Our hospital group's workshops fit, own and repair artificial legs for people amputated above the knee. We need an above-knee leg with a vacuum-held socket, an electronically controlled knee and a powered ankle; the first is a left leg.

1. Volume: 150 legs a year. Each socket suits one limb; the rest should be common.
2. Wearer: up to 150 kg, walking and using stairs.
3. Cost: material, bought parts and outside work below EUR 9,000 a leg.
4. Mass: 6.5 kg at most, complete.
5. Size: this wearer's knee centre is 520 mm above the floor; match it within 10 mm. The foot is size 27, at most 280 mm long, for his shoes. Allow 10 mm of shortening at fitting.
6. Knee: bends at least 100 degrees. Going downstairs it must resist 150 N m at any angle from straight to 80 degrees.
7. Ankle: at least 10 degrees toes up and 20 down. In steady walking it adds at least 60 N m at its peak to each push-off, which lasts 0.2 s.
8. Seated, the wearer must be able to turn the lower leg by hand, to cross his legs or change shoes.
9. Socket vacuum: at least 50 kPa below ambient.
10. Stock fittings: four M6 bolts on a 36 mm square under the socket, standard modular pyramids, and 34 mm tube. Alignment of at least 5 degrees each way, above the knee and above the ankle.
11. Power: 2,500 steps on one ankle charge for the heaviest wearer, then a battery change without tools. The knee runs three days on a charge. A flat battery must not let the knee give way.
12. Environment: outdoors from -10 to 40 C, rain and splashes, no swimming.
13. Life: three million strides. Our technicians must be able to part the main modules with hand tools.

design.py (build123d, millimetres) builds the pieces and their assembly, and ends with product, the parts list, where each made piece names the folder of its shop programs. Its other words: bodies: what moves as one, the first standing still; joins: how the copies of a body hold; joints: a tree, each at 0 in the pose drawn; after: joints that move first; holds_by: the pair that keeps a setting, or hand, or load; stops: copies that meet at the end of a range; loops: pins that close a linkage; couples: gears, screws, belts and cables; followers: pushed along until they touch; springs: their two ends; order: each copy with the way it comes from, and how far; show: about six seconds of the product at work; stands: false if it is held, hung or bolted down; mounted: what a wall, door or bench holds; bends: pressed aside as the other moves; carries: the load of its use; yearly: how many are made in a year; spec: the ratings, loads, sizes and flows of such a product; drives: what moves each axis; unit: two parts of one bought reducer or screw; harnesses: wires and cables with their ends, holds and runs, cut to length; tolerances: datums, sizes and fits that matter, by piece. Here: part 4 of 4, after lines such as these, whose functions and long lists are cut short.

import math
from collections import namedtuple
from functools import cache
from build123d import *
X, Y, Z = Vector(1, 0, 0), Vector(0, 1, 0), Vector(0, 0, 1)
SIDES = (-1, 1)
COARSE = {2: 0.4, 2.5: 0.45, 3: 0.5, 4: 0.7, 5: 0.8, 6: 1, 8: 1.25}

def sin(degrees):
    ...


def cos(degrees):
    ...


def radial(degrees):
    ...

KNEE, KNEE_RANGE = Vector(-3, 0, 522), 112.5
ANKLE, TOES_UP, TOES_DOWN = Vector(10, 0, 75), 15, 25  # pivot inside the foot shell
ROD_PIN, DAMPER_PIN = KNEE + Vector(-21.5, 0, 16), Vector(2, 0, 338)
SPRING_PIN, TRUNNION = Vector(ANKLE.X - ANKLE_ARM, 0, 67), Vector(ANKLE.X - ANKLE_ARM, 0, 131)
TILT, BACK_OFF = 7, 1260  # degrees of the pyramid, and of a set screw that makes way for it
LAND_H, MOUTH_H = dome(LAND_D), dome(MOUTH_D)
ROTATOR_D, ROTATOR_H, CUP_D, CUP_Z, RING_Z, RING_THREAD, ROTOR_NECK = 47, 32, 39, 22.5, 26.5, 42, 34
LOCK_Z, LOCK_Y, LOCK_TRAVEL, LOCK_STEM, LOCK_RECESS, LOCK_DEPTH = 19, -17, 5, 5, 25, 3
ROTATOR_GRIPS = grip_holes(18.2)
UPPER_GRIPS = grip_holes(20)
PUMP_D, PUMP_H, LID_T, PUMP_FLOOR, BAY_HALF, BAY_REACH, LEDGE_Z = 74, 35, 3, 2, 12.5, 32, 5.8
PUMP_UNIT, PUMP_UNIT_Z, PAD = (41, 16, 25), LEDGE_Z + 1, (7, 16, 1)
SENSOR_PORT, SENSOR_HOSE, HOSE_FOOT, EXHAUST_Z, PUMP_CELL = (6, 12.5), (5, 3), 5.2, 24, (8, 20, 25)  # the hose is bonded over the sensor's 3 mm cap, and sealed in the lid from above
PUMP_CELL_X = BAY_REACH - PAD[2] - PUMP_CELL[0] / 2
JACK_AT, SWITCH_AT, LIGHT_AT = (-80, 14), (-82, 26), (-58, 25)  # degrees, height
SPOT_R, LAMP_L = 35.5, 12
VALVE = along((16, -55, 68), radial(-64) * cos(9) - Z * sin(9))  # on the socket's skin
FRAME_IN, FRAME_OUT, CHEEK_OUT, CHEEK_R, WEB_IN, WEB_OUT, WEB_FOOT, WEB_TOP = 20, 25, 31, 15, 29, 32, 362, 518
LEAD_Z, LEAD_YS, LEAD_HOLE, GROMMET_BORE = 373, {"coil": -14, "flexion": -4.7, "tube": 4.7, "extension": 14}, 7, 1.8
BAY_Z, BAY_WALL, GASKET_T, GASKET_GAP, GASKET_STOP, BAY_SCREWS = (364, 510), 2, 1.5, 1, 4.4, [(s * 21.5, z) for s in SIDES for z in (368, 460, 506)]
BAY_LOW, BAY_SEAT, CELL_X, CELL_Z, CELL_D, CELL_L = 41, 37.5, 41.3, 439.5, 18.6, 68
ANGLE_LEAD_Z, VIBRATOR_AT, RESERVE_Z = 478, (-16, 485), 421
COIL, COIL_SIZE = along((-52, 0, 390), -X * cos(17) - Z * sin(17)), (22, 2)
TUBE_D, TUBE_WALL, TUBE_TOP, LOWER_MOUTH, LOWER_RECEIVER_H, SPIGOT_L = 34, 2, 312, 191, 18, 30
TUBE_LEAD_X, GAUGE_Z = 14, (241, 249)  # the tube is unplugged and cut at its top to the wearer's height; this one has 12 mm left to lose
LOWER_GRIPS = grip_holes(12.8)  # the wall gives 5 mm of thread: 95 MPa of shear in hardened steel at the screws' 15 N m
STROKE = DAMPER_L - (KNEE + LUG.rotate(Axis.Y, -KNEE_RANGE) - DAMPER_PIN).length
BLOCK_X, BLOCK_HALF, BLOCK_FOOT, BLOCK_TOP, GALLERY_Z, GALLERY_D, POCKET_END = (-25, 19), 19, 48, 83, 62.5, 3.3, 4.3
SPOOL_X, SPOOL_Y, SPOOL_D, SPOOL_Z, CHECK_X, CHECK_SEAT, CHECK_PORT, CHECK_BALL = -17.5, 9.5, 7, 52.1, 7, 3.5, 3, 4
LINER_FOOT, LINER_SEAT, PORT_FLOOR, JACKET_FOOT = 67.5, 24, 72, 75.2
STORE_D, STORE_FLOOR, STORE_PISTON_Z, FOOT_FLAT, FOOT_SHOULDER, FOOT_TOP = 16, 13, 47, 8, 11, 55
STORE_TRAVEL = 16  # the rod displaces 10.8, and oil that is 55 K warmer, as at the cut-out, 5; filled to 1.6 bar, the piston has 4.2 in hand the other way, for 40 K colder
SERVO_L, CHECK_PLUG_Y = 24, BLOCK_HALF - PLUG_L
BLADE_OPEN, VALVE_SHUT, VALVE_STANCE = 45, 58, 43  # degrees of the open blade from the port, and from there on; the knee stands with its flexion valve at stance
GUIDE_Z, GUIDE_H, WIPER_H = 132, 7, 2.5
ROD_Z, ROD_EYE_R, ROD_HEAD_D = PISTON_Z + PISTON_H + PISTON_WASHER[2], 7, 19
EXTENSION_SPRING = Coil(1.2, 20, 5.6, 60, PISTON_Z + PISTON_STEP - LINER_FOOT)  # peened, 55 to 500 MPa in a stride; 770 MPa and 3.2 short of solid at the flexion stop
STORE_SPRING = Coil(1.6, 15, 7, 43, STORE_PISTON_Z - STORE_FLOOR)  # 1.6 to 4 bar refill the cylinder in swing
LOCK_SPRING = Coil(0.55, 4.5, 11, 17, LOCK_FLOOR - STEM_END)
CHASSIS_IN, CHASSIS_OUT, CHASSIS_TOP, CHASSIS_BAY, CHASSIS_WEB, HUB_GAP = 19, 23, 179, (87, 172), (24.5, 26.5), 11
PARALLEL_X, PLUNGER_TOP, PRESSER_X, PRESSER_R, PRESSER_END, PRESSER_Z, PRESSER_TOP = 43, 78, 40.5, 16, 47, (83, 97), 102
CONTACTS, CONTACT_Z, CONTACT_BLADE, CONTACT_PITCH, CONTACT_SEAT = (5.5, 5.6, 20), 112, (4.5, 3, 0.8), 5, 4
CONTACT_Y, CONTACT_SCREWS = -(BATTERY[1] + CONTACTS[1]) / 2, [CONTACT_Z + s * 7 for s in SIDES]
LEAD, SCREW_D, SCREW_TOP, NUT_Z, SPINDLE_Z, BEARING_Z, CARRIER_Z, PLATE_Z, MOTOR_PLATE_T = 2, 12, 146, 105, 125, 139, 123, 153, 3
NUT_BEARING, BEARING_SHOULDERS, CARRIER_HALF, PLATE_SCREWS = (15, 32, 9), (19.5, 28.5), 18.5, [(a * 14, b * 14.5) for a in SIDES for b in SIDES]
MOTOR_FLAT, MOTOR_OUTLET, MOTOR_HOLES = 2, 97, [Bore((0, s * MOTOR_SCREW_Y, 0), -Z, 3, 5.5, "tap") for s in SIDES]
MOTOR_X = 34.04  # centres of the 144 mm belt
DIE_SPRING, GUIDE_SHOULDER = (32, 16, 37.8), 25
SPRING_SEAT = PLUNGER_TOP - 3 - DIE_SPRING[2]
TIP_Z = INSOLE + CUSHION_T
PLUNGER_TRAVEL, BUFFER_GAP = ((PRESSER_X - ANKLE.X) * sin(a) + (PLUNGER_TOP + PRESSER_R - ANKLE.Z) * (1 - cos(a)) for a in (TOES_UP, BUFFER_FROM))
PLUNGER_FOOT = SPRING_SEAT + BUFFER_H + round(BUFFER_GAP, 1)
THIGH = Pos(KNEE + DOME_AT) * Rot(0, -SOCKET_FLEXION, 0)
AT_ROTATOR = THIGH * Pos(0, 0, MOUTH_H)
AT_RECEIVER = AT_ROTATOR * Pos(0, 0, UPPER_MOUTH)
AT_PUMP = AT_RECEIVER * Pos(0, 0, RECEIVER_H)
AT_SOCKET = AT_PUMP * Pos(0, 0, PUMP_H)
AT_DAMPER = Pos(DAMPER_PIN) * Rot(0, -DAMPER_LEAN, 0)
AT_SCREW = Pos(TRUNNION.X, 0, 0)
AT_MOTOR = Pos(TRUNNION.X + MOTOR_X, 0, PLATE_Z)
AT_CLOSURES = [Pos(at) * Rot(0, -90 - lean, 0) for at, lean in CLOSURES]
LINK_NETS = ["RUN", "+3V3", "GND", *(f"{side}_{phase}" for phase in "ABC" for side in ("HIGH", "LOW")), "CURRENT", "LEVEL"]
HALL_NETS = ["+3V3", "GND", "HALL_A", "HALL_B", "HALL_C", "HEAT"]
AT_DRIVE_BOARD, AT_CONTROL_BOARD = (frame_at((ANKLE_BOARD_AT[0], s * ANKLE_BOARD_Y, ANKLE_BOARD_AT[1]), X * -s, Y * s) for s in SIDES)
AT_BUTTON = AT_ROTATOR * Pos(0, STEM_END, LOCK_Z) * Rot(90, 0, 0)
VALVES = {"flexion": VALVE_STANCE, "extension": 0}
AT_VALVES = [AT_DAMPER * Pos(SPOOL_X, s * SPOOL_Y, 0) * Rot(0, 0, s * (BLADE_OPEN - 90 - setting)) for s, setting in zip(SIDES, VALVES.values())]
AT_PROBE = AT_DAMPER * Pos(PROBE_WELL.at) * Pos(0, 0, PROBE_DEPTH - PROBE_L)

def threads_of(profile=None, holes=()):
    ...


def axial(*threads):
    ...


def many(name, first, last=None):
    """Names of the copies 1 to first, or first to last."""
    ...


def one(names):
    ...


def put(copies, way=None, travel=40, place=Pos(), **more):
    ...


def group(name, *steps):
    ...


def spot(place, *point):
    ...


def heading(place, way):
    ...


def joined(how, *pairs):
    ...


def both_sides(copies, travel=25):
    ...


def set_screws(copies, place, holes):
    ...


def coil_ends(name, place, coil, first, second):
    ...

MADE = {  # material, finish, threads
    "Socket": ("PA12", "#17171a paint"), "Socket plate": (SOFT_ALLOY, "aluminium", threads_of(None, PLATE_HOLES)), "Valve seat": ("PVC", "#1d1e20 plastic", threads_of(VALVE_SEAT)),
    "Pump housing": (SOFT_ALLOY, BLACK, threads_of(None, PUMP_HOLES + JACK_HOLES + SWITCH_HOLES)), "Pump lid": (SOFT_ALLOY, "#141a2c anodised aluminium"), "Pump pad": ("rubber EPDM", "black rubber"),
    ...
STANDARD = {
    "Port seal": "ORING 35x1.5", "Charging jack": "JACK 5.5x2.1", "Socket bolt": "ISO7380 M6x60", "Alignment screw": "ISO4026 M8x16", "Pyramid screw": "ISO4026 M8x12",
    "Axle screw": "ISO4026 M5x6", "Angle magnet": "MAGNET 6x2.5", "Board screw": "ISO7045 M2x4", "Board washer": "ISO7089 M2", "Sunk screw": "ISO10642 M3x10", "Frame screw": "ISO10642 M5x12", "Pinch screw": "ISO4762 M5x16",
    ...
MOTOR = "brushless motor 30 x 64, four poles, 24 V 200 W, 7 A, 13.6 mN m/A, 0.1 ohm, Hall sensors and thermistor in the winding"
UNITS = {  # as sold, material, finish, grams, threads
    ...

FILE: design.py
    "Motor stator": (MOTOR, "steel", "black paint", 250, threads_of(None, MOTOR_HOLES)), "Motor rotor": (MOTOR, "steel", "bright steel", 50),
    "Ankle battery": ("exchange pack, lithium polymer 6S, 22.2 V, 550 mAh, 25 A, with protection board, fuse, thermistor, on/off key and charge lamps", "cells in a hard case", "black plastic", 88),
    "Battery contacts": ("blade connector for a battery pack, two poles, 20 A, with leads", "PA6", "black plastic", 1.5), "Sock": ("foot sock of knitted polyethylene fibre", "fabric", "black fabric", 5),
    "Parallel spring": ("die spring ISO 10243, extra heavy, 32 x 38, 528 N/mm, free length 38", "spring steel", "black steel", 118), "Guide screw": ("shoulder screw 5 x 25, M4, 12.9", "steel 12.9", "black steel", 6.1, axial((True, 4, 0.7, 0, -7)))}

# Every dry thread goes in with threadlocker. Seals pass threads and the rod's shoulder on a thimble.
# The extended damper is evacuated through its fill valve with both spools open, and filled to 1.6 bar, which sets the accumulator's piston where it is drawn.
# The motor hangs on one loose screw until the belt is on; then it is pulled along its slots to tension the belt, and both are tightened.
ORDER = [
    group("foot", put("Foot bracket"), put("Ankle bumper", Z), put("Forefoot spring", -Z), put("Series spring", -Z, 60), put("Heel spring", -Z), put(many("Foot bolt", 2), -Z, 50),
          put("Heel cushion, Toe cushion", -Z), put("Toe buffer", Z, 60), put("Parallel spring", Z, 60), put("Plunger", Z), put("Guide screw", Z, 60)),
    group("screw eye", put("Rod eye"), put("Eye bush-2", Y)),
    group("motor", put("Motor plate"), put("Motor stator, Motor rotor", -Z), put("Motor screw-1", Z), put("Motor pulley", Z), put("Pulley screw", X, 20)),
    group("actuator", put("Carrier"), *both_sides(many("Trunnion bush", 2)), put("Outer ring, Inner ring", Z), put("Outer ring-2, Inner ring-2", Z), put("Nut spindle", -Z, 60), put("Ball nut, Ball screw", -Z),
          put("@screw eye", -Z), put("@motor", Z, 90), put(many("Plate screw", 4), Z), put("Belt", path=[[5, 0, 0], [0, 0, 20]]), put("Nut pulley", Z), put("Locknut", Z), put("Motor screw-2", Z)),
    *(group(f"sensor {k}", put(f"Sensor cap-{k}"), put(f"Angle board-{k}", -Y)) for k in (1, 2)),
    group("shell", put("Foot shell"), put("Sole", -Z)),
    group("battery", put("Battery cover"), put("Ankle battery", -X)),
    group("ankle", put("Ankle chassis"), put("Presser shoe", -Z), put(many("Shoe screw", 2), Z), put("Ankle pyramid", Z), put(many("Pyramid bolt", 4), -Z),
          *both_sides(one("Closed cup-2, Closed needles-2, Needle cup-2, Needles-2")), put("@foot", -Z),
          *(put(many(name, 3, 4), path=[[-18, 0, 25], [-70, 0, 0]]) for name in ("Thrust washer", "Pivot seal")),
          put("Ankle axle", Y, 60), put("Axle screw-2", -X, 15), put("Magnet holder-2", Y), put("Angle magnet-2", Y), put("@actuator", -X, 90), *both_sides(many("Trunnion", 2)),
          *both_sides(many("Trunnion screw", 4)), put("Link pin", Y),
          put("@sensor 2", Y), put(many("Board screw", 9, 10), Y), put("Drive board", -Y), put(many("Board screw", 11, 13), -Y), put("Control board", Y), put(many("Board screw", 14, 16), Y),
          put("Battery contacts", X), put(many("Contact screw", 2), X), put("Medial cover", -Y, 50), put("Lateral cover", Y, 50), *both_sides(many("Cover screw", 4)),
          put("Ankle cap", Z), put(many("Cover screw", 5, 6), Y), put("Sock", -Z, 90), put("@shell", -Z, 90)),
    *(group(f"spool {k}", put(spool), put(f"Spool seal-{k}", Z, 20, AT_DAMPER)) for k, spool in enumerate(("Valve spool", "Extension spool"), 1)),
    group("liner", put("Cylinder liner"), put("Liner seal", -Z, 20, AT_DAMPER)),
    group("accumulator piston", put("Accumulator piston"), put("Accumulator seal", Z, 20, AT_DAMPER)),
    group("accumulator", put("Damper foot"), put("Foot bush", Y), *(put(name, Z, 60, AT_DAMPER) for name in ("Accumulator spring", "@accumulator piston", "Foot seal"))),
    group("jacket", put("Cylinder jacket"), put("Jacket seal", -Z, 20, AT_DAMPER)),
    group("piston", put("Piston"), put("Piston seal", -Z, 20, AT_DAMPER)),
    group("gland", put("Gland"), *(put(name, -Z, 20, AT_DAMPER) for name in ("Rod seal", "Rod guide", "Back-up ring", "Gland seal")), put("Wiper", Z, 20, AT_DAMPER)),
    group("rod", put("Piston rod"), put("Eye bush", Y), *(put(name, -Z, 40, AT_DAMPER) for name in ("@gland", "Piston washer", "@piston"))),
    group("damper", put("Valve block"), *(step for name in ("Check ball", "Check spring", "Check plug") for step in both_sides(many(name, 2))),
          put(many("Gallery plug", 2), X, 20, AT_DAMPER), put("Gallery plug-3", Y), put("Relief valve", -Y), put("Fill valve", X, 20, AT_DAMPER),
          *(put(name, -Z, 30, AT_DAMPER) for name in ("Oil thermistor", "@spool 1", "@spool 2", "Servo case-1, Servo output-1", "Servo case-2, Servo output-2", "@accumulator")),
          *(put(name, Z, 90, AT_DAMPER) for name in ("@liner", "@jacket", "Extension spring", "@rod"))),
    group("coil", put("Coil holder"), *both_sides(many("Insert", 4)), put("Charging coil", Z, 20, COIL)),
    group("tube", put("Tube"), put("Load sensor", -Z, 60), put("Lower receiver", -Z)),
    group("rotator", put("Rotator body"), *(put(name, way, 40, AT_ROTATOR) for name, way in (("Lock spring", -Y), ("Lock bolt", Z), ("Button bezel", -Y), ("Release button", -Y), ("Rotator pyramid", Z), ("Rotator ring", Z)))),
    group("head", put("Knee head"), put("Knee pyramid", Z)),
    group("pump unit", put("Vacuum pump"), put("Exhaust hose", -X, 20, AT_PUMP)),
    group("pump", put("Pump housing"), put("Radio window", Y),
          *(put(names, Z, 50, AT_PUMP) for names in ("Pump board", many("Board washer", 2), many("Board screw", 2), "Sensor hose", many("Pump pad", 3), "@pump unit", "Pump cell", "Pump pad-4")), put("Exhaust", -X, 20, AT_PUMP),
          *(put(name, radial(where[0]), 25, AT_PUMP) for name, where in (("Charging jack", JACK_AT), ("Pump switch", SWITCH_AT), ("Pump lamp", LIGHT_AT))),
          *(put(name, Z, 40, AT_PUMP) for name in ("Pump lid", "Duckbill", "Port seal"))),
    group("socket", put("Socket"), put("Socket plate", Z, 60, AT_SOCKET), put("Filter", Z, 20, AT_SOCKET), put("Valve seat", Z, 30, AT_SOCKET * VALVE), put("Air valve", Z, 30, AT_SOCKET * VALVE),
          *(put(names, -Z, 70, AT_SOCKET) for names in ("@pump", "Upper receiver", many("Socket bolt", 4)))),
    group("guard", put("Shin guard"), *(put([name], Z, 20, place) for name, place in zip(many("Closure", 2), AT_CLOSURES))),
    put("Knee frame"), *both_sides(one("Closed cup, Closed needles, Needle cup, Needles")), put("Flexion stop", -X, 60), put(many("Sunk screw", 2), X), put("Extension bumper", Z),
    put("@head", Z), put(many("Thrust washer", 2), Z), put(many("Pivot seal", 2), Z), put("Knee axle", Y, 70), put("Axle screw", -Z, 15), put("Magnet holder", Y), put("Angle magnet", Y),
    put("@rotator", Z, 40, AT_ROTATOR), *set_screws(one("Pyramid screw") + many("Alignment screw", 5, 7), AT_ROTATOR, ROTATOR_GRIPS),
    put("Tube clamp", -Z, 60), *both_sides(many("Frame screw", 4)), *both_sides(many("Frame dowel", 4)), put("@damper", -X, 90), put("Damper pin", Y, 60), put("Rod pin", Y, 50), put("@coil", -X), *both_sides(many("Sunk screw", 3, 6)),
    put("@tube", -Z, 60), put(many("Pinch screw", 2), Y), put("Knee board", X), put(many("Board screw", 3, 6), X), put("@sensor 1", Y), put(many("Board screw", 7, 8), Y),
    put(many("Grommet", 4), -X, 4), put("Bay gasket", X), put("Vibrator", X), put("Knee battery", X), put("Bay cover", X), put(many("Bay screw", 6), X),
    put(many("Spacer", 4), Y), put("@guard", -Z, 300), put(many("Protector screw", 2), Y),
    put("Knee cap", X, 100), put(many("Protector screw", 3, 4), Y), put("@ankle", -Z), *set_screws(many("Pyramid screw", 2, 5), Pos(), LOWER_GRIPS),
    put("@socket", Z, 40, AT_RECEIVER), *set_screws(many("Alignment screw", 4), AT_RECEIVER, UPPER_GRIPS), put("@battery", X)]


def plug(board, ref, **more):
    return {"board": one(board)[0], "ref": ref, **more}


def leads(copy, at, out, row, place=Pos(), by="lead", pitch=1):
    return {"on": one(copy)[0], "by": by, "at": spot(place, *at), "out": heading(place, out), "row": heading(place, row), "pitch": pitch}


def inline(mate, out):
    """One half of the plug pair in the tube's bore; both leads are long enough to part it outside."""
    return {"by": "PicoBlade 4", "at": (0, 0, 279), "out": out, "row": Y, "mates": mate, "body": "shank"}


def stuck(how, copy, at, way):
    return {"by": how, "on": one(copy)[0], "at": at, "along": way}


def wires(nets, size, amps, end="unit", first=1):
    """One wire a net, pin to pin."""
    return [[net, f"board.{first + k}", f"{end}.{k + 1}", f"{size} {'black' if net == 'GND' else 'red' if net in RAILS else COLOURS[k]}", amps if net in RAILS + LOADED else 0.01] for k, net in enumerate(nets)]


def harness(name, after, board, unit, way, nets, size="AWG30 PTFE", amps=0.02, **holds):
    return {"name": name, "after": one(after)[0], "ends": {"board": board, "unit": unit}, "holds": holds, "runs": [["board", *way, "unit"]], "wires": wires(nets, size, amps)}


def sealed_lead(name, lead, board, unit, way, nets, size="AWG30", amps=0.02, d=2.2, **holds):
    """A round cable through a grommet of the knee's bay; its jacket ends just inside."""
    at = Vector(WEB_IN + 1, LEAD_YS[lead], LEAD_Z)
    tails = wires(nets, size + " PTFE", amps, "jacket")
    return {"name": name, "after": "Board screw-6", "ends": {"board": board, "jacket": {"by": "strip", "at": at + X * 2.5, "along": -X, "body": "shank"}, "unit": unit},
            "holds": {"web": {"by": f"Grommet-{list(LEAD_YS).index(lead) + 1}", "at": at, "along": -X}, **holds}, "runs": [["board", 15, "jacket"], ["jacket", 2.5, "web", *way, "unit"]], "wires": tails,
            "cables": [{"kind": f"{len(nets)}x{size} PUR cable", "d": d, "from": "jacket", "to": "unit",
                        "cores": [[net, str(pin), str(pin), kind.split()[-1], load] for pin, (net, _, _, kind, load) in enumerate(tails, 1)]}]}


def branched(lead, **units):
    """The cable ends in a potted splice. Each unit (its end, way and number of leads) takes the next cores."""
    cores = iter(lead["wires"].copy())
    for name, (end, way, count) in units.items():
        lead["ends"][name] = end
        lead["runs"].append(["unit", *way, name])
        lead["wires"] += [[net, core.replace("jacket", "unit"), f"{name}.{k + 1}", kind, load] for k, (net, _, core, kind, load) in zip(range(count), cores)]
    return lead


RAILS, LOADED = ["+3V3", "+5V", "VBAT"], ["GND", "PUMP", "SHAKE", "PHASE_A", "PHASE_B", "PHASE_C"]
COLOURS = ["brown", "blue", "white", "yellow", "green", "orange", "violet", "grey", "pink", "brown", "blue"]
ANGLE_NETS, CELL_NETS, LOAD_NETS = ["+3V3", "GND", "ANGLE"], ["VBAT", "GND", "NTC"], ["+3V3", "GND", "FORCE", "MOMENT"]
SERVO_LEADS = [leads(f"Servo case-{k}", (SPOOL_X, s * SPOOL_Y, BLOCK_FOOT - SERVO_L), -Z, Y, AT_DAMPER) for k, s in enumerate(SIDES, 1)]
SERVO_PADS = [leads(f"Servo case-{k}", (SPOOL_X - 3.5, s * SPOOL_Y, BLOCK_FOOT - SERVO_L), -Z, X, AT_DAMPER, "solder", 2.5) for k, s in enumerate(SIDES, 1)]
SPLICE = Vector(-3, 1.3 - FRAME_IN, 358)
# Each module has its own supply
# Pump: cell 3.7 V, 0.35 A, charged from the 5 V jack through a fuse and a diode. Q1 switches the pump (J3); jack, key and lamp are on J1.
# Knee: cell 3.7 V, 0.8 A on a latching plug (BT1), charged with 0.45 A from the 5 V coil (J2). The servos take the cell's voltage and a pulse (J3, J4); load and angle sensor take 3.3 V (J5, J6); Q1 switches the vibrator (J7).
#   The flexion valve rests at stance and opens only while the knee bends in swing. Below 3.4 V it is turned back and the beeper sounds; if the cell drops out, a 0.22 F reserve does that (0.04 C, 0.2 V);
#   a servo that loses its pulse goes to stance by itself. The knee's moment is worked out from the tube's gauges and has none of its own
#   The oil's thermistor shares the flexion servo's cable (J3). From 65 C beeper and vibrator warn, and the flexion valve closes step by step under load; from 70 C it is shut, so the knee makes no more heat until it has cooled.
#   Two leads, soldered to the servos' spare pads and potted, join their supply and ground on the damper, so either one's cable feeds both.
#   Each of the four leads that leave the bay at its foot is a round, filled cable, on whose jacket its grommet seals; the grommet is threaded on before the plug.
# Ankle: exchange pack 22.2 V with its own key, 4.5 A rms and 15 A at push-off. Nine tenths of its 44 kJ give 2,600 steps at 150 kg (30 J a stride of two steps), twice that at 75 kg; spares are charged off the leg.
#   The drive board's bridge (60 V, 35 A) feeds the phases (J2), 7 A rms; it makes 12 V for its gates and 3.3 V for the control board (J3), which reads the Hall sensors and the winding's thermistor (J2)
#   and the angle sensor (J3). With a hot winding, a fault or the last tenth of the pack, it beeps and shorts the phases.
#   With the pack off, out or tripped, three more transistors short them, on a charge that the back-driven motor renews itself.
HARNESSES = [
    harness("Pump motor", "Pump cell", plug("Pump board", "J3"), leads("Vacuum pump", (14, 0, PUMP_UNIT_Z + PUMP_UNIT[1]), Z, X, AT_PUMP),
            [34, spot(AT_PUMP, 7.5, -12, 20), spot(AT_PUMP, 11, -6, 28)], ["VBAT", "PUMP"], "AWG28 PTFE", 0.3),
    harness("Pump cell", "Pump cell", plug("Pump board", "BT1"), leads("Pump cell", (PUMP_CELL_X - PUMP_CELL[0] / 2, 5, 27.5), -X, Y, AT_PUMP),
            [56, spot(AT_PUMP, -3, 17, 20), spot(AT_PUMP, 8, 17.5, 25), spot(AT_PUMP, 12, 8.5, 27)], CELL_NETS, "AWG28 PTFE", 0.35),
    {"name": "Pump panel", "after": "Pump lamp-1",
     "ends": {"board": plug("Pump board", "J1"), **{end: leads(copy, radial(a) * r + Z * z, -radial(a), radial(a + 90), AT_PUMP, by, 2.5) for end, copy, (a, z), r, by in (
         ("jack", "Charging jack", JACK_AT, SPOT_R - 13, "solder"), ("key", "Pump switch", SWITCH_AT, SPOT_R - 9, "solder"), ("lamp", "Pump lamp", LIGHT_AT, PUMP_D / 2 - LAMP_L, "lead"))}},
     "runs": [["board", 22, spot(AT_PUMP, -2, -13, 16), "jack"], ["board", 32, spot(AT_PUMP, -3, -15, 25), "key"], ["board", 34, spot(AT_PUMP, 0, -12, 23), "lamp"]],
     "wires": [*wires(["+5V", "GND"], "AWG28 PTFE", 0.2, "jack"), *wires(["KEY", "GND"], "AWG28 PTFE", 0.01, "key", 3), *wires(["GLOW", "GND"], "AWG28 PTFE", 0.01, "lamp", 5)]},
    harness("Knee battery", "Knee battery", plug("Knee board", "BT1"), leads("Knee battery", (38.6, -4.5, CELL_Z), -Z, -Y), [19, (39.3, -6, 429)], CELL_NETS, "AWG28 PTFE", 0.8),
    harness("Vibrator", "Vibrator", plug("Knee board", "J7"), leads("Vibrator", (WEB_OUT + 1.5, VIBRATOR_AT[0], VIBRATOR_AT[1] - 4), -Z, -Y), [45], ["+3V3", "SHAKE"], amps=0.07),
    harness("Knee angle", "Bay gasket", plug("Knee board", "J6"), plug("Angle board", "J1"), [50, (36, 14, 468), "notch", 16, "wall", 52], ANGLE_NETS,
            notch=stuck("glue", "Bay gasket", (WEB_OUT + GASKET_T + 1.1, 23.5, ANGLE_LEAD_Z), Y), wall=stuck("tape", "Knee frame", (20, FRAME_OUT + 1.1, ANGLE_LEAD_Z), -X)),
    sealed_lead("Charging coil", "coil", plug("Knee board", "J2"), leads("Charging coil", (-49.7, 0, 379.2), X * sin(17) - Z * cos(17), Y), [51, (12, -18.5, 371), "wall", 44, (-40, -11, 370)], ["+5V", "GND"], "AWG28", 0.45,
                wall=stuck("tape", "Knee frame", (-18, 1.2 - FRAME_IN, 372), -X)),
    branched(sealed_lead("Flexion servo", "flexion", plug("Knee board", "J3"), {"by": "strip", "at": SPLICE, "along": -X, "body": "shank"}, [39, "wall", 4],
                         ["VBAT", "GND", "FLEXION", "FLEXION_AT", "OIL", "GND"], amps=0.3, d=2.4, wall=stuck("tape", "Knee frame", SPLICE + X * 4, -X)),
             servo=(SERVO_LEADS[0], [30, (-13, -14.5, 352)], 4), thermistor=(leads("Oil thermistor", (0, 0, 0), -Z, Y, AT_PROBE), [30], 2)),
    sealed_lead("Extension servo", "extension", plug("Knee board", "J4"), SERVO_LEADS[1], [68, (14, 15.5, 361), (-8, 15.5, 350)], ["VBAT", "GND", "EXTENSION", "EXTENSION_AT"], amps=0.3),
    harness("Servo link", "Servo case-2", *SERVO_PADS, [31, spot(AT_DAMPER, SPOOL_X - 3.5, 0, BLOCK_FOOT - SERVO_L - 7)], ["VBAT", "GND"], amps=0.3),
    sealed_lead("Tube lead", "tube", plug("Knee board", "J5"), inline("Load sensor.board", Z), [57, (23.5, 3, 355), "clamp", 95, (12.5, 0, 308), (0, 10, 304), (-10, 0, 300), (0, -10, 296), (6, -3, 292)],
                LOAD_NETS, clamp=stuck("glue", "Tube clamp", (TUBE_LEAD_X + 2.7, 0, 324), -Z)),
    harness("Load sensor", "Load sensor", inline("Tube lead.unit", -Z), leads("Load sensor", (12.5, 0, GAUGE_Z[1]), Z, Y), [85, (5, 9, 258), (-9, 4, 262), (-4, -7, 266)], LOAD_NETS),
    harness("Ankle battery", "Contact screw-2", leads("Drive board", (12.1, 15.1, 4), X, Y, AT_DRIVE_BOARD, "XT30", 5), leads("Battery contacts", (CHASSIS_WEB[1] + CONTACTS[0] / 2, CONTACT_Y, CONTACT_Z + CONTACTS[2] / 2), Z, X, pitch=2.5),
            [46, (24, -25.8, 157), (29.5, -21.5, 148)], ["GND", "VBAT"], "AWG20 silicone", 4.5),
    harness("Motor phases", "Contact screw-2", leads("Drive board", (10.3, -7.6, 4), -Y, -X, AT_DRIVE_BOARD, "MR30", 3.5), leads("Motor stator", (MOTOR_X, -16.5, MOTOR_OUTLET), Z, -X, AT_SCREW, pitch=2.5), [34, (6, -22, 111)],
            ["PHASE_C", "PHASE_B", "PHASE_A"], "AWG18 silicone", 7),
    harness("Hall sensors", "Contact screw-2", plug("Control board", "J2"), leads("Motor stator", (MOTOR_X - 1, 16.5, MOTOR_OUTLET), Z, -X, AT_SCREW), [37, (2, 23, 112)], HALL_NETS),
    harness("Ankle angle", "Contact screw-2", plug("Control board", "J3"), plug("Angle board-2", "J1"), [43, (7, 24, 113)], ANGLE_NETS),
    harness("Board link", "Contact screw-2", plug("Drive board", "J3"), plug("Control board", "J1"), [75, (-6, -25, 173), (22, -24.5, 171.5), (29, -18, 171.5), "web", 55, (29, 18, 171.5), (22, 24.5, 171.5), (10, 25, 173)], LINK_NETS, "AWG32 PTFE", 0.1,
            web=stuck("tape", "Ankle chassis", (CHASSIS_WEB[1] + 1.5, 0, 172), Y))]

# Name, bodies, place of the receiver, its holes, its screws, the pyramid
ALIGNMENTS = [("upper alignment", "thigh", "rotator top", AT_RECEIVER, UPPER_GRIPS, many("Alignment screw", 4), "Rotator pyramid-1"),
              ("lower alignment", "shank", "ankle housing", Pos(0, 0, LOWER_MOUTH), LOWER_GRIPS, many("Pyramid screw", 2, 5), "Ankle pyramid-1")]
WEARER = 1470  # N, 150 kg
LOCKED = {f"{name}.{way}": 0 for name, *_ in ALIGNMENTS for way in ("tilt", "lean", "turn")}  # in use
# Heel strike, roll over the foot, push-off, swing back, swing through
STRIDE = [(0.5, {"knee": 15, "ankle": 7}), (0.8, {"knee": 3, "ankle": -12}), (0.6, {"knee": 38, "ankle": 20, "flexion valve": -VALVE_STANCE}), (0.5, {"knee": 62, "ankle": 0}),
          (0.6, {"knee": 10, "flexion valve": 0, "extension valve": 24}), (0.4, {"knee": 0, "extension valve": 0})]

SITTING = [(1.4, {"knee": 105, "ankle": 10, "flexion valve": -12}), (0.3, {"release": LOCK_TRAVEL, "flexion valve": 0}), (0.7, {"rotator": 60}), (0.7, {"rotator": 0}),
           (0.2, {"release": 0}), (1.2, {"knee": 0, "ankle": 0})]


def alignment(name, on, moves, place, holes, screws, pyramid):
    """A pyramid tilts on its dome once the four set screws are backed off; the fitter then picks their lengths."""
    for screw, hole in zip(screws, holes):
        yield {"name": screw.lower(), "type": "screw", "on": on, "moves": screw.lower(), "at": spot(place, *hole.at), "axis": heading(place, -hole.way), "pitch": COARSE[hole.d], "range": [0, round(360 * (hole.depth + 3) / COARSE[hole.d])], "comes_out": True}
    yield {"name": name, "type": "ball", "on": on, "moves": moves, "at": spot(place, 0, 0, -MOUTH_H), "axis": heading(place, Z), "range": {"tilt": [-TILT, TILT], "lean": [-TILT, TILT], "turn": [-1, 1]},
           "after": {screw.lower(): BACK_OFF for screw in screws}, "holds_by": [screws[0], pyramid]}


product = {
    "name": "Above-knee prosthetic leg with vacuum socket, microprocessor knee and powered ankle",
    "yearly": 150,
    "pieces": {**{name: {"folder": name.lower().replace(" ", "_"), **dict(zip(("material", "finish", "threads"), facts))} for name, facts in MADE.items()},
               **{name: {"bought": size, **({"finish": "polished stainless steel"} if size.startswith("ISO4026 M8") else {})} for name, size in STANDARD.items()},
               **{name: dict(zip(("bought", "material", "finish", "grams", "threads"), facts)) for name, facts in UNITS.items()}},
    "bodies": {
        "thigh": one("Socket"),
        **{screw.lower(): [screw] for *_, screws, _ in ALIGNMENTS for screw in screws},
        "rotator top": one("Rotator pyramid"),
        "knee top": [*one("Rotator body, Rotator ring, Button bezel, Lock spring, Knee head, Knee pyramid, Knee axle, Axle screw, Magnet holder, Angle magnet, Rod pin, Pyramid screw"), *many("Alignment screw", 5, 7),
                     *one("Closed needles, Needles"), *many("Thrust washer", 2), *many("Pivot seal", 2)],
        "button": one("Release button, Lock bolt"),
        "shank": [*one("Knee frame, Flexion stop, Extension bumper, Tube clamp, Damper pin, Knee board, Knee battery, Vibrator, Bay gasket, Bay cover, Coil holder, Charging coil, Shin guard, Knee cap"),
                  *one("Tube, Load sensor, Lower receiver, Angle board, Sensor cap, Closed cup, Needle cup"), *many("Board screw", 3, 8), *many("Sunk screw", 6), *many("Frame screw", 4), *many("Pinch screw", 2),
                  *many("Frame dowel", 4), *many("Bay screw", 6), *many("Insert", 4), *many("Grommet", 4), *many("Closure", 2), *many("Spacer", 4), *many("Protector screw", 4)],
        "ankle housing": [*one("Ankle pyramid, Ankle chassis, Ankle battery, Battery cover, Battery contacts, Drive board, Control board, Angle board-2, Sensor cap-2, Medial cover, Lateral cover, Ankle cap"),
                          *one("Closed cup-2, Needle cup-2, Presser shoe"), *many("Shoe screw", 2), *many("Pyramid bolt", 4), *many("Contact screw", 2), *many("Board screw", 9, 16),
                          *many("Trunnion", 2), *many("Trunnion screw", 4), *many("Cover screw", 6)],
        "damper": [*one("Damper foot, Foot bush, Foot seal, Accumulator spring, Valve block, Cylinder jacket, Jacket seal, Cylinder liner, Extension spring, Gland, Gland seal, Rod guide, Rod seal, Wiper"),
                   *one("Liner seal, Back-up ring, Relief valve, Fill valve, Oil thermistor"), *many("Servo case", 2), *many("Check ball", 2), *many("Check spring", 2), *many("Check plug", 2), *many("Gallery plug", 3)],
        "rod": one("Piston rod, Piston, Piston seal, Piston washer, Eye bush"),
        "accumulator": one("Accumulator piston, Accumulator seal"),
        "flexion spool": one("Valve spool-1, Spool seal-1, Servo output-1"),
        "extension spool": one("Extension spool, Spool seal-2, Servo output-2"),
        "foot": [*one("Foot bracket, Ankle bumper, Ankle axle, Axle screw-2, Magnet holder-2, Angle magnet-2, Series spring, Link pin, Guide screw, Forefoot spring, Heel spring, Sock, Foot shell, Sole"),
                 *one("Heel cushion, Toe cushion, Toe buffer, Closed needles-2, Needles-2"), *many("Thrust washer", 3, 4), *many("Pivot seal", 3, 4), *many("Foot bolt", 2)],
        "plunger": one("Plunger, Parallel spring"),
        "carrier": [*one("Carrier, Motor plate, Motor stator, Belt"), *many("Trunnion bush", 2), *many("Outer ring", 2), *many("Plate screw", 4), *many("Motor screw", 2)],
        "screw": one("Ball screw, Rod eye, Eye bush-2"),
        "nut": [*one("Nut spindle, Ball nut, Nut pulley, Locknut"), *many("Inner ring", 2)],
        "rotor": one("Motor rotor, Motor pulley, Pulley screw")},
    "joins": [
        *joined("glue", "Socket plate, Socket", "Filter, Socket plate", "Valve seat, Socket", "Exhaust, Pump housing", "Pump lamp, Pump housing", "Radio window, Pump housing", "Pump cell, Pump pad-3", "Pump pad-4, Pump cell", "Pump pad-3, Pump housing", "Sensor hose, Pump lid",
                *(f"Pump pad-{k}, {other}" for k in (1, 2) for other in ("Pump housing", "Vacuum pump")), "Button bezel, Rotator body", "Release button, Lock bolt", "Knee pyramid, Knee head", "Magnet holder, Knee axle", "Magnet holder-2, Ankle axle",
                *(pair for k in (1, 2) for pair in (f"Angle magnet-{k}, Magnet holder-{k}", f"Angle board-{k}, Sensor cap-{k}")), "Ankle bumper, Foot bracket", "Sole, Foot shell",
                "Extension bumper, Knee frame", "Vibrator, Knee frame", "Knee battery, Knee frame", "Charging coil, Coil holder", "Oil thermistor, Valve block",
                "Load sensor, Tube", "Lower receiver, Tube", "Motor pulley, Motor rotor", "Ankle battery, Battery cover", "Heel cushion, Heel spring", "Toe cushion, Forefoot spring", "Toe buffer, Foot bracket"),
        *joined("press", "Exhaust hose, Vacuum pump", "Duckbill, Vacuum pump", "Duckbill, Pump lid", "Duckbill, Socket", "Closure-1, Shin guard", "Closure-2, Shin guard",
                "Rod pin, Knee head", "Link pin, Series spring", "Foot bush, Damper foot", "Rod guide, Gland", "Wiper, Gland", "Eye bush, Piston rod", "Eye bush-2, Rod eye",
                *(f"{cup}-{k}, {seat}" for cup in ("Closed cup", "Needle cup") for k, seat in ((1, "Knee frame"), (2, "Ankle chassis"))),
                *(f"{pin}, {seat}" for pin in ("Damper pin", *many("Frame dowel", 4)) for seat in ("Tube clamp", "Knee frame")),
                *(pair for k in (1, 2) for pair in (f"Trunnion bush-{k}, Carrier", f"Trunnion-{k}, Ankle chassis", f"Outer ring-{k}, Carrier", f"Inner ring-{k}, Nut spindle"))),
        *joined("press", *(f"{name}, Knee frame" for name in many("Grommet", 4)), *(f"{name}, Valve block" for name in many("Gallery plug", 3))), *joined("clamp", "Tube clamp, Tube"),
        *joined("snap", "Sock, Heel spring", "Foot shell, Heel spring", "Battery cover, Medial cover", "Battery cover, Lateral cover")],
    "joints": [
        *alignment(*ALIGNMENTS[0]),
        {"name": "rotator", "type": "hinge", "on": "rotator top", "moves": "knee top", "at": spot(AT_ROTATOR, 0, 0, RING_Z), "axis": heading(THIGH, Z), "after": {"release": LOCK_TRAVEL}, "holds_by": one("Lock bolt, Rotator pyramid")},
        {"name": "release", "type": "slide", "on": "knee top", "moves": "button", "at": AT_BUTTON.position, "axis": Y, "range": [0, LOCK_TRAVEL]},
        {"name": "knee", "type": "hinge", "on": "knee top", "moves": "shank", "at": KNEE, "axis": Y, "range": [0, KNEE_RANGE], "holds_by": "load"},
        {"name": "damper swing", "type": "hinge", "on": "shank", "moves": "damper", "at": DAMPER_PIN, "axis": Y, "range": [-2.6, 4]},
        {"name": "damper stroke", "type": "slide", "on": "damper", "moves": "rod", "at": spot(AT_DAMPER, 0, 0, GUIDE_Z), "axis": heading(AT_DAMPER, -Z), "range": [0, math.ceil(STROKE)]},
        {"name": "accumulator", "type": "slide", "on": "damper", "moves": "accumulator", "at": spot(AT_DAMPER, 0, 0, STORE_PISTON_Z), "axis": heading(AT_DAMPER, -Z), "range": [0, STORE_TRAVEL], "holds_by": "load"},
        *({"name": f"{way} valve", "type": "hinge", "on": "damper", "moves": f"{way} spool", "at": spot(place, 0, 0, GALLERY_Z), "axis": heading(place, Z * -s), "range": [-setting, VALVE_SHUT - setting]}
          for (way, setting), place, s in zip(VALVES.items(), AT_VALVES, SIDES)),
        *alignment(*ALIGNMENTS[1]),
        {"name": "ankle", "type": "hinge", "on": "ankle housing", "moves": "foot", "at": ANKLE, "axis": Y, "range": [-TOES_UP, TOES_DOWN]},
        {"name": "parallel spring", "type": "slide", "on": "foot", "moves": "plunger", "at": [PARALLEL_X, 0, PLUNGER_FOOT], "axis": -Z, "range": [0, PLUNGER_TRAVEL]},
        {"name": "carrier swing", "type": "hinge", "on": "ankle housing", "moves": "carrier", "at": TRUNNION, "axis": Y, "range": [-3, 1.5]},
        {"name": "screw travel", "type": "slide", "on": "carrier", "moves": "screw", "at": TRUNNION, "axis": Z, "range": [-10, 17]},
        {"name": "nut", "type": "hinge", "on": "carrier", "moves": "nut", "at": [TRUNNION.X, 0, BEARING_Z + NUT_BEARING[2]], "axis": Z},
        {"name": "motor", "type": "hinge", "on": "carrier", "moves": "rotor", "at": AT_MOTOR.position, "axis": Z}],
    "loops": [{"between": ["rod", "knee top"], "at": ROD_PIN, "axis": Y}, {"between": ["screw", "foot"], "at": SPRING_PIN, "axis": Y}],
    "couples": [{"follows": "nut", "drive": "screw travel", "ratio": -360 / LEAD, "between": one("Ball nut, Ball screw"), "unit": True},
                {"follows": "motor", "drive": "nut", "between": one("Motor pulley, Nut pulley"), "belt": "Belt-1"}],
    "followers": [{"joint": "parallel spring", "between": one("Plunger, Presser shoe"), "toward": -1}],
    "stops": [{"joint": "knee", "at": 0, "between": one("Knee head, Extension bumper")}, {"joint": "knee", "at": KNEE_RANGE, "between": one("Knee head, Flexion stop")},
              {"joint": "release", "at": 0, "between": one("Lock bolt, Rotator body")}, {"joint": "release", "at": LOCK_TRAVEL, "between": one("Release button, Rotator body")},
              {"joint": "ankle", "at": TOES_DOWN, "between": one("Ankle chassis, Ankle bumper")}, {"joint": "ankle", "at": -TOES_UP, "between": one("Presser shoe, Plunger")}],
    "bends": [one("Toe buffer, Plunger")],
    "springs": [coil_ends("Lock spring-1", AT_BUTTON * Rot(180, 0, 0), LOCK_SPRING, "button", "knee top"),
                coil_ends("Extension spring-1", AT_DAMPER * Pos(0, 0, LINER_FOOT), EXTENSION_SPRING, "damper", "rod"),
                coil_ends("Accumulator spring-1", AT_DAMPER * Pos(0, 0, STORE_FLOOR), STORE_SPRING, "damper", "accumulator"),
                {"copy": "Parallel spring-1", "from": ["foot", [PARALLEL_X, 0, SPRING_SEAT]], "to": ["plunger", [PARALLEL_X, 0, SPRING_SEAT + DIE_SPRING[2]]]}],
    # Ankle: 34 / 15 x 2 pi x 37.5 / 2 = 267 to 1; at 85% the motor's 7 A without end give 21.6 N m, and 35 A give 108. Parallel spring and buffer give 81 at 8 degrees toes-up, 129 at 10, 196 at 12.7 and 256 at 15
    # So they alone carry a 150 kg wearer's 196 N m, and the motor only follows in late stance. At push-off they return 16 J as his weight goes to the other leg, and the motor adds a half sine of
    # 68 N m, 22 A, for 0.2 s in a stride of 1.1 s: 6.6 A rms, 4.4 W in the winding. It does not lift him onto his toes
    # Only the wearer's weight bends the ankle toes-up. Shorted phases let his weight on the heel lower the foot at 35 degrees a second
    "drives": [{"joint": "ankle", "by": one("Motor stator, Motor rotor"), "rated": 21.6, "peak": 108, "speed": 310, "brake": False},
               *({"joint": f"{way} valve", "by": [f"Servo case-{k}", f"Servo output-{k}"], "rated": 0.08, "peak": 0.24, "speed": 300} for k, way in enumerate(VALVES, 1))],
    "tolerances": {"together": [["Knee frame", "Tube clamp"]]},
    "harnesses": HARNESSES,
    "order": ORDER,
    "show": [{"move": {**LOCKED, **move}, "seconds": seconds} for seconds, move in STRIDE + SITTING],
    "stands": False,
    "mounted": ["Socket-1"],  # worn on the limb
    "carries": [{"on": one(leaf), "newtons": WEARER, "way": Z} for leaf in ("Heel spring", "Forefoot spring")],
    "spec": {"grams": 5200,
             "loads": [{"on": leaf, "newtons": WEARER, "way": Z, "at": [x, 0, TIP_Z]} for leaf, x in (("Heel spring-1", -32), ("Forefoot spring-1", 143))],
             "flows": [{"of": "oil", "bar": 230, "in": spot(AT_DAMPER, 0, 0, LINER_FOOT + 3), "out": spot(AT_DAMPER, 8.5, 0, ROD_Z), "bore": 0.8,
                        **{state: {f"{way} valve": turn - setting for way, setting in VALVES.items()} for state, turn in (("open", 0), ("shut", VALVE_SHUT))}}]},
}
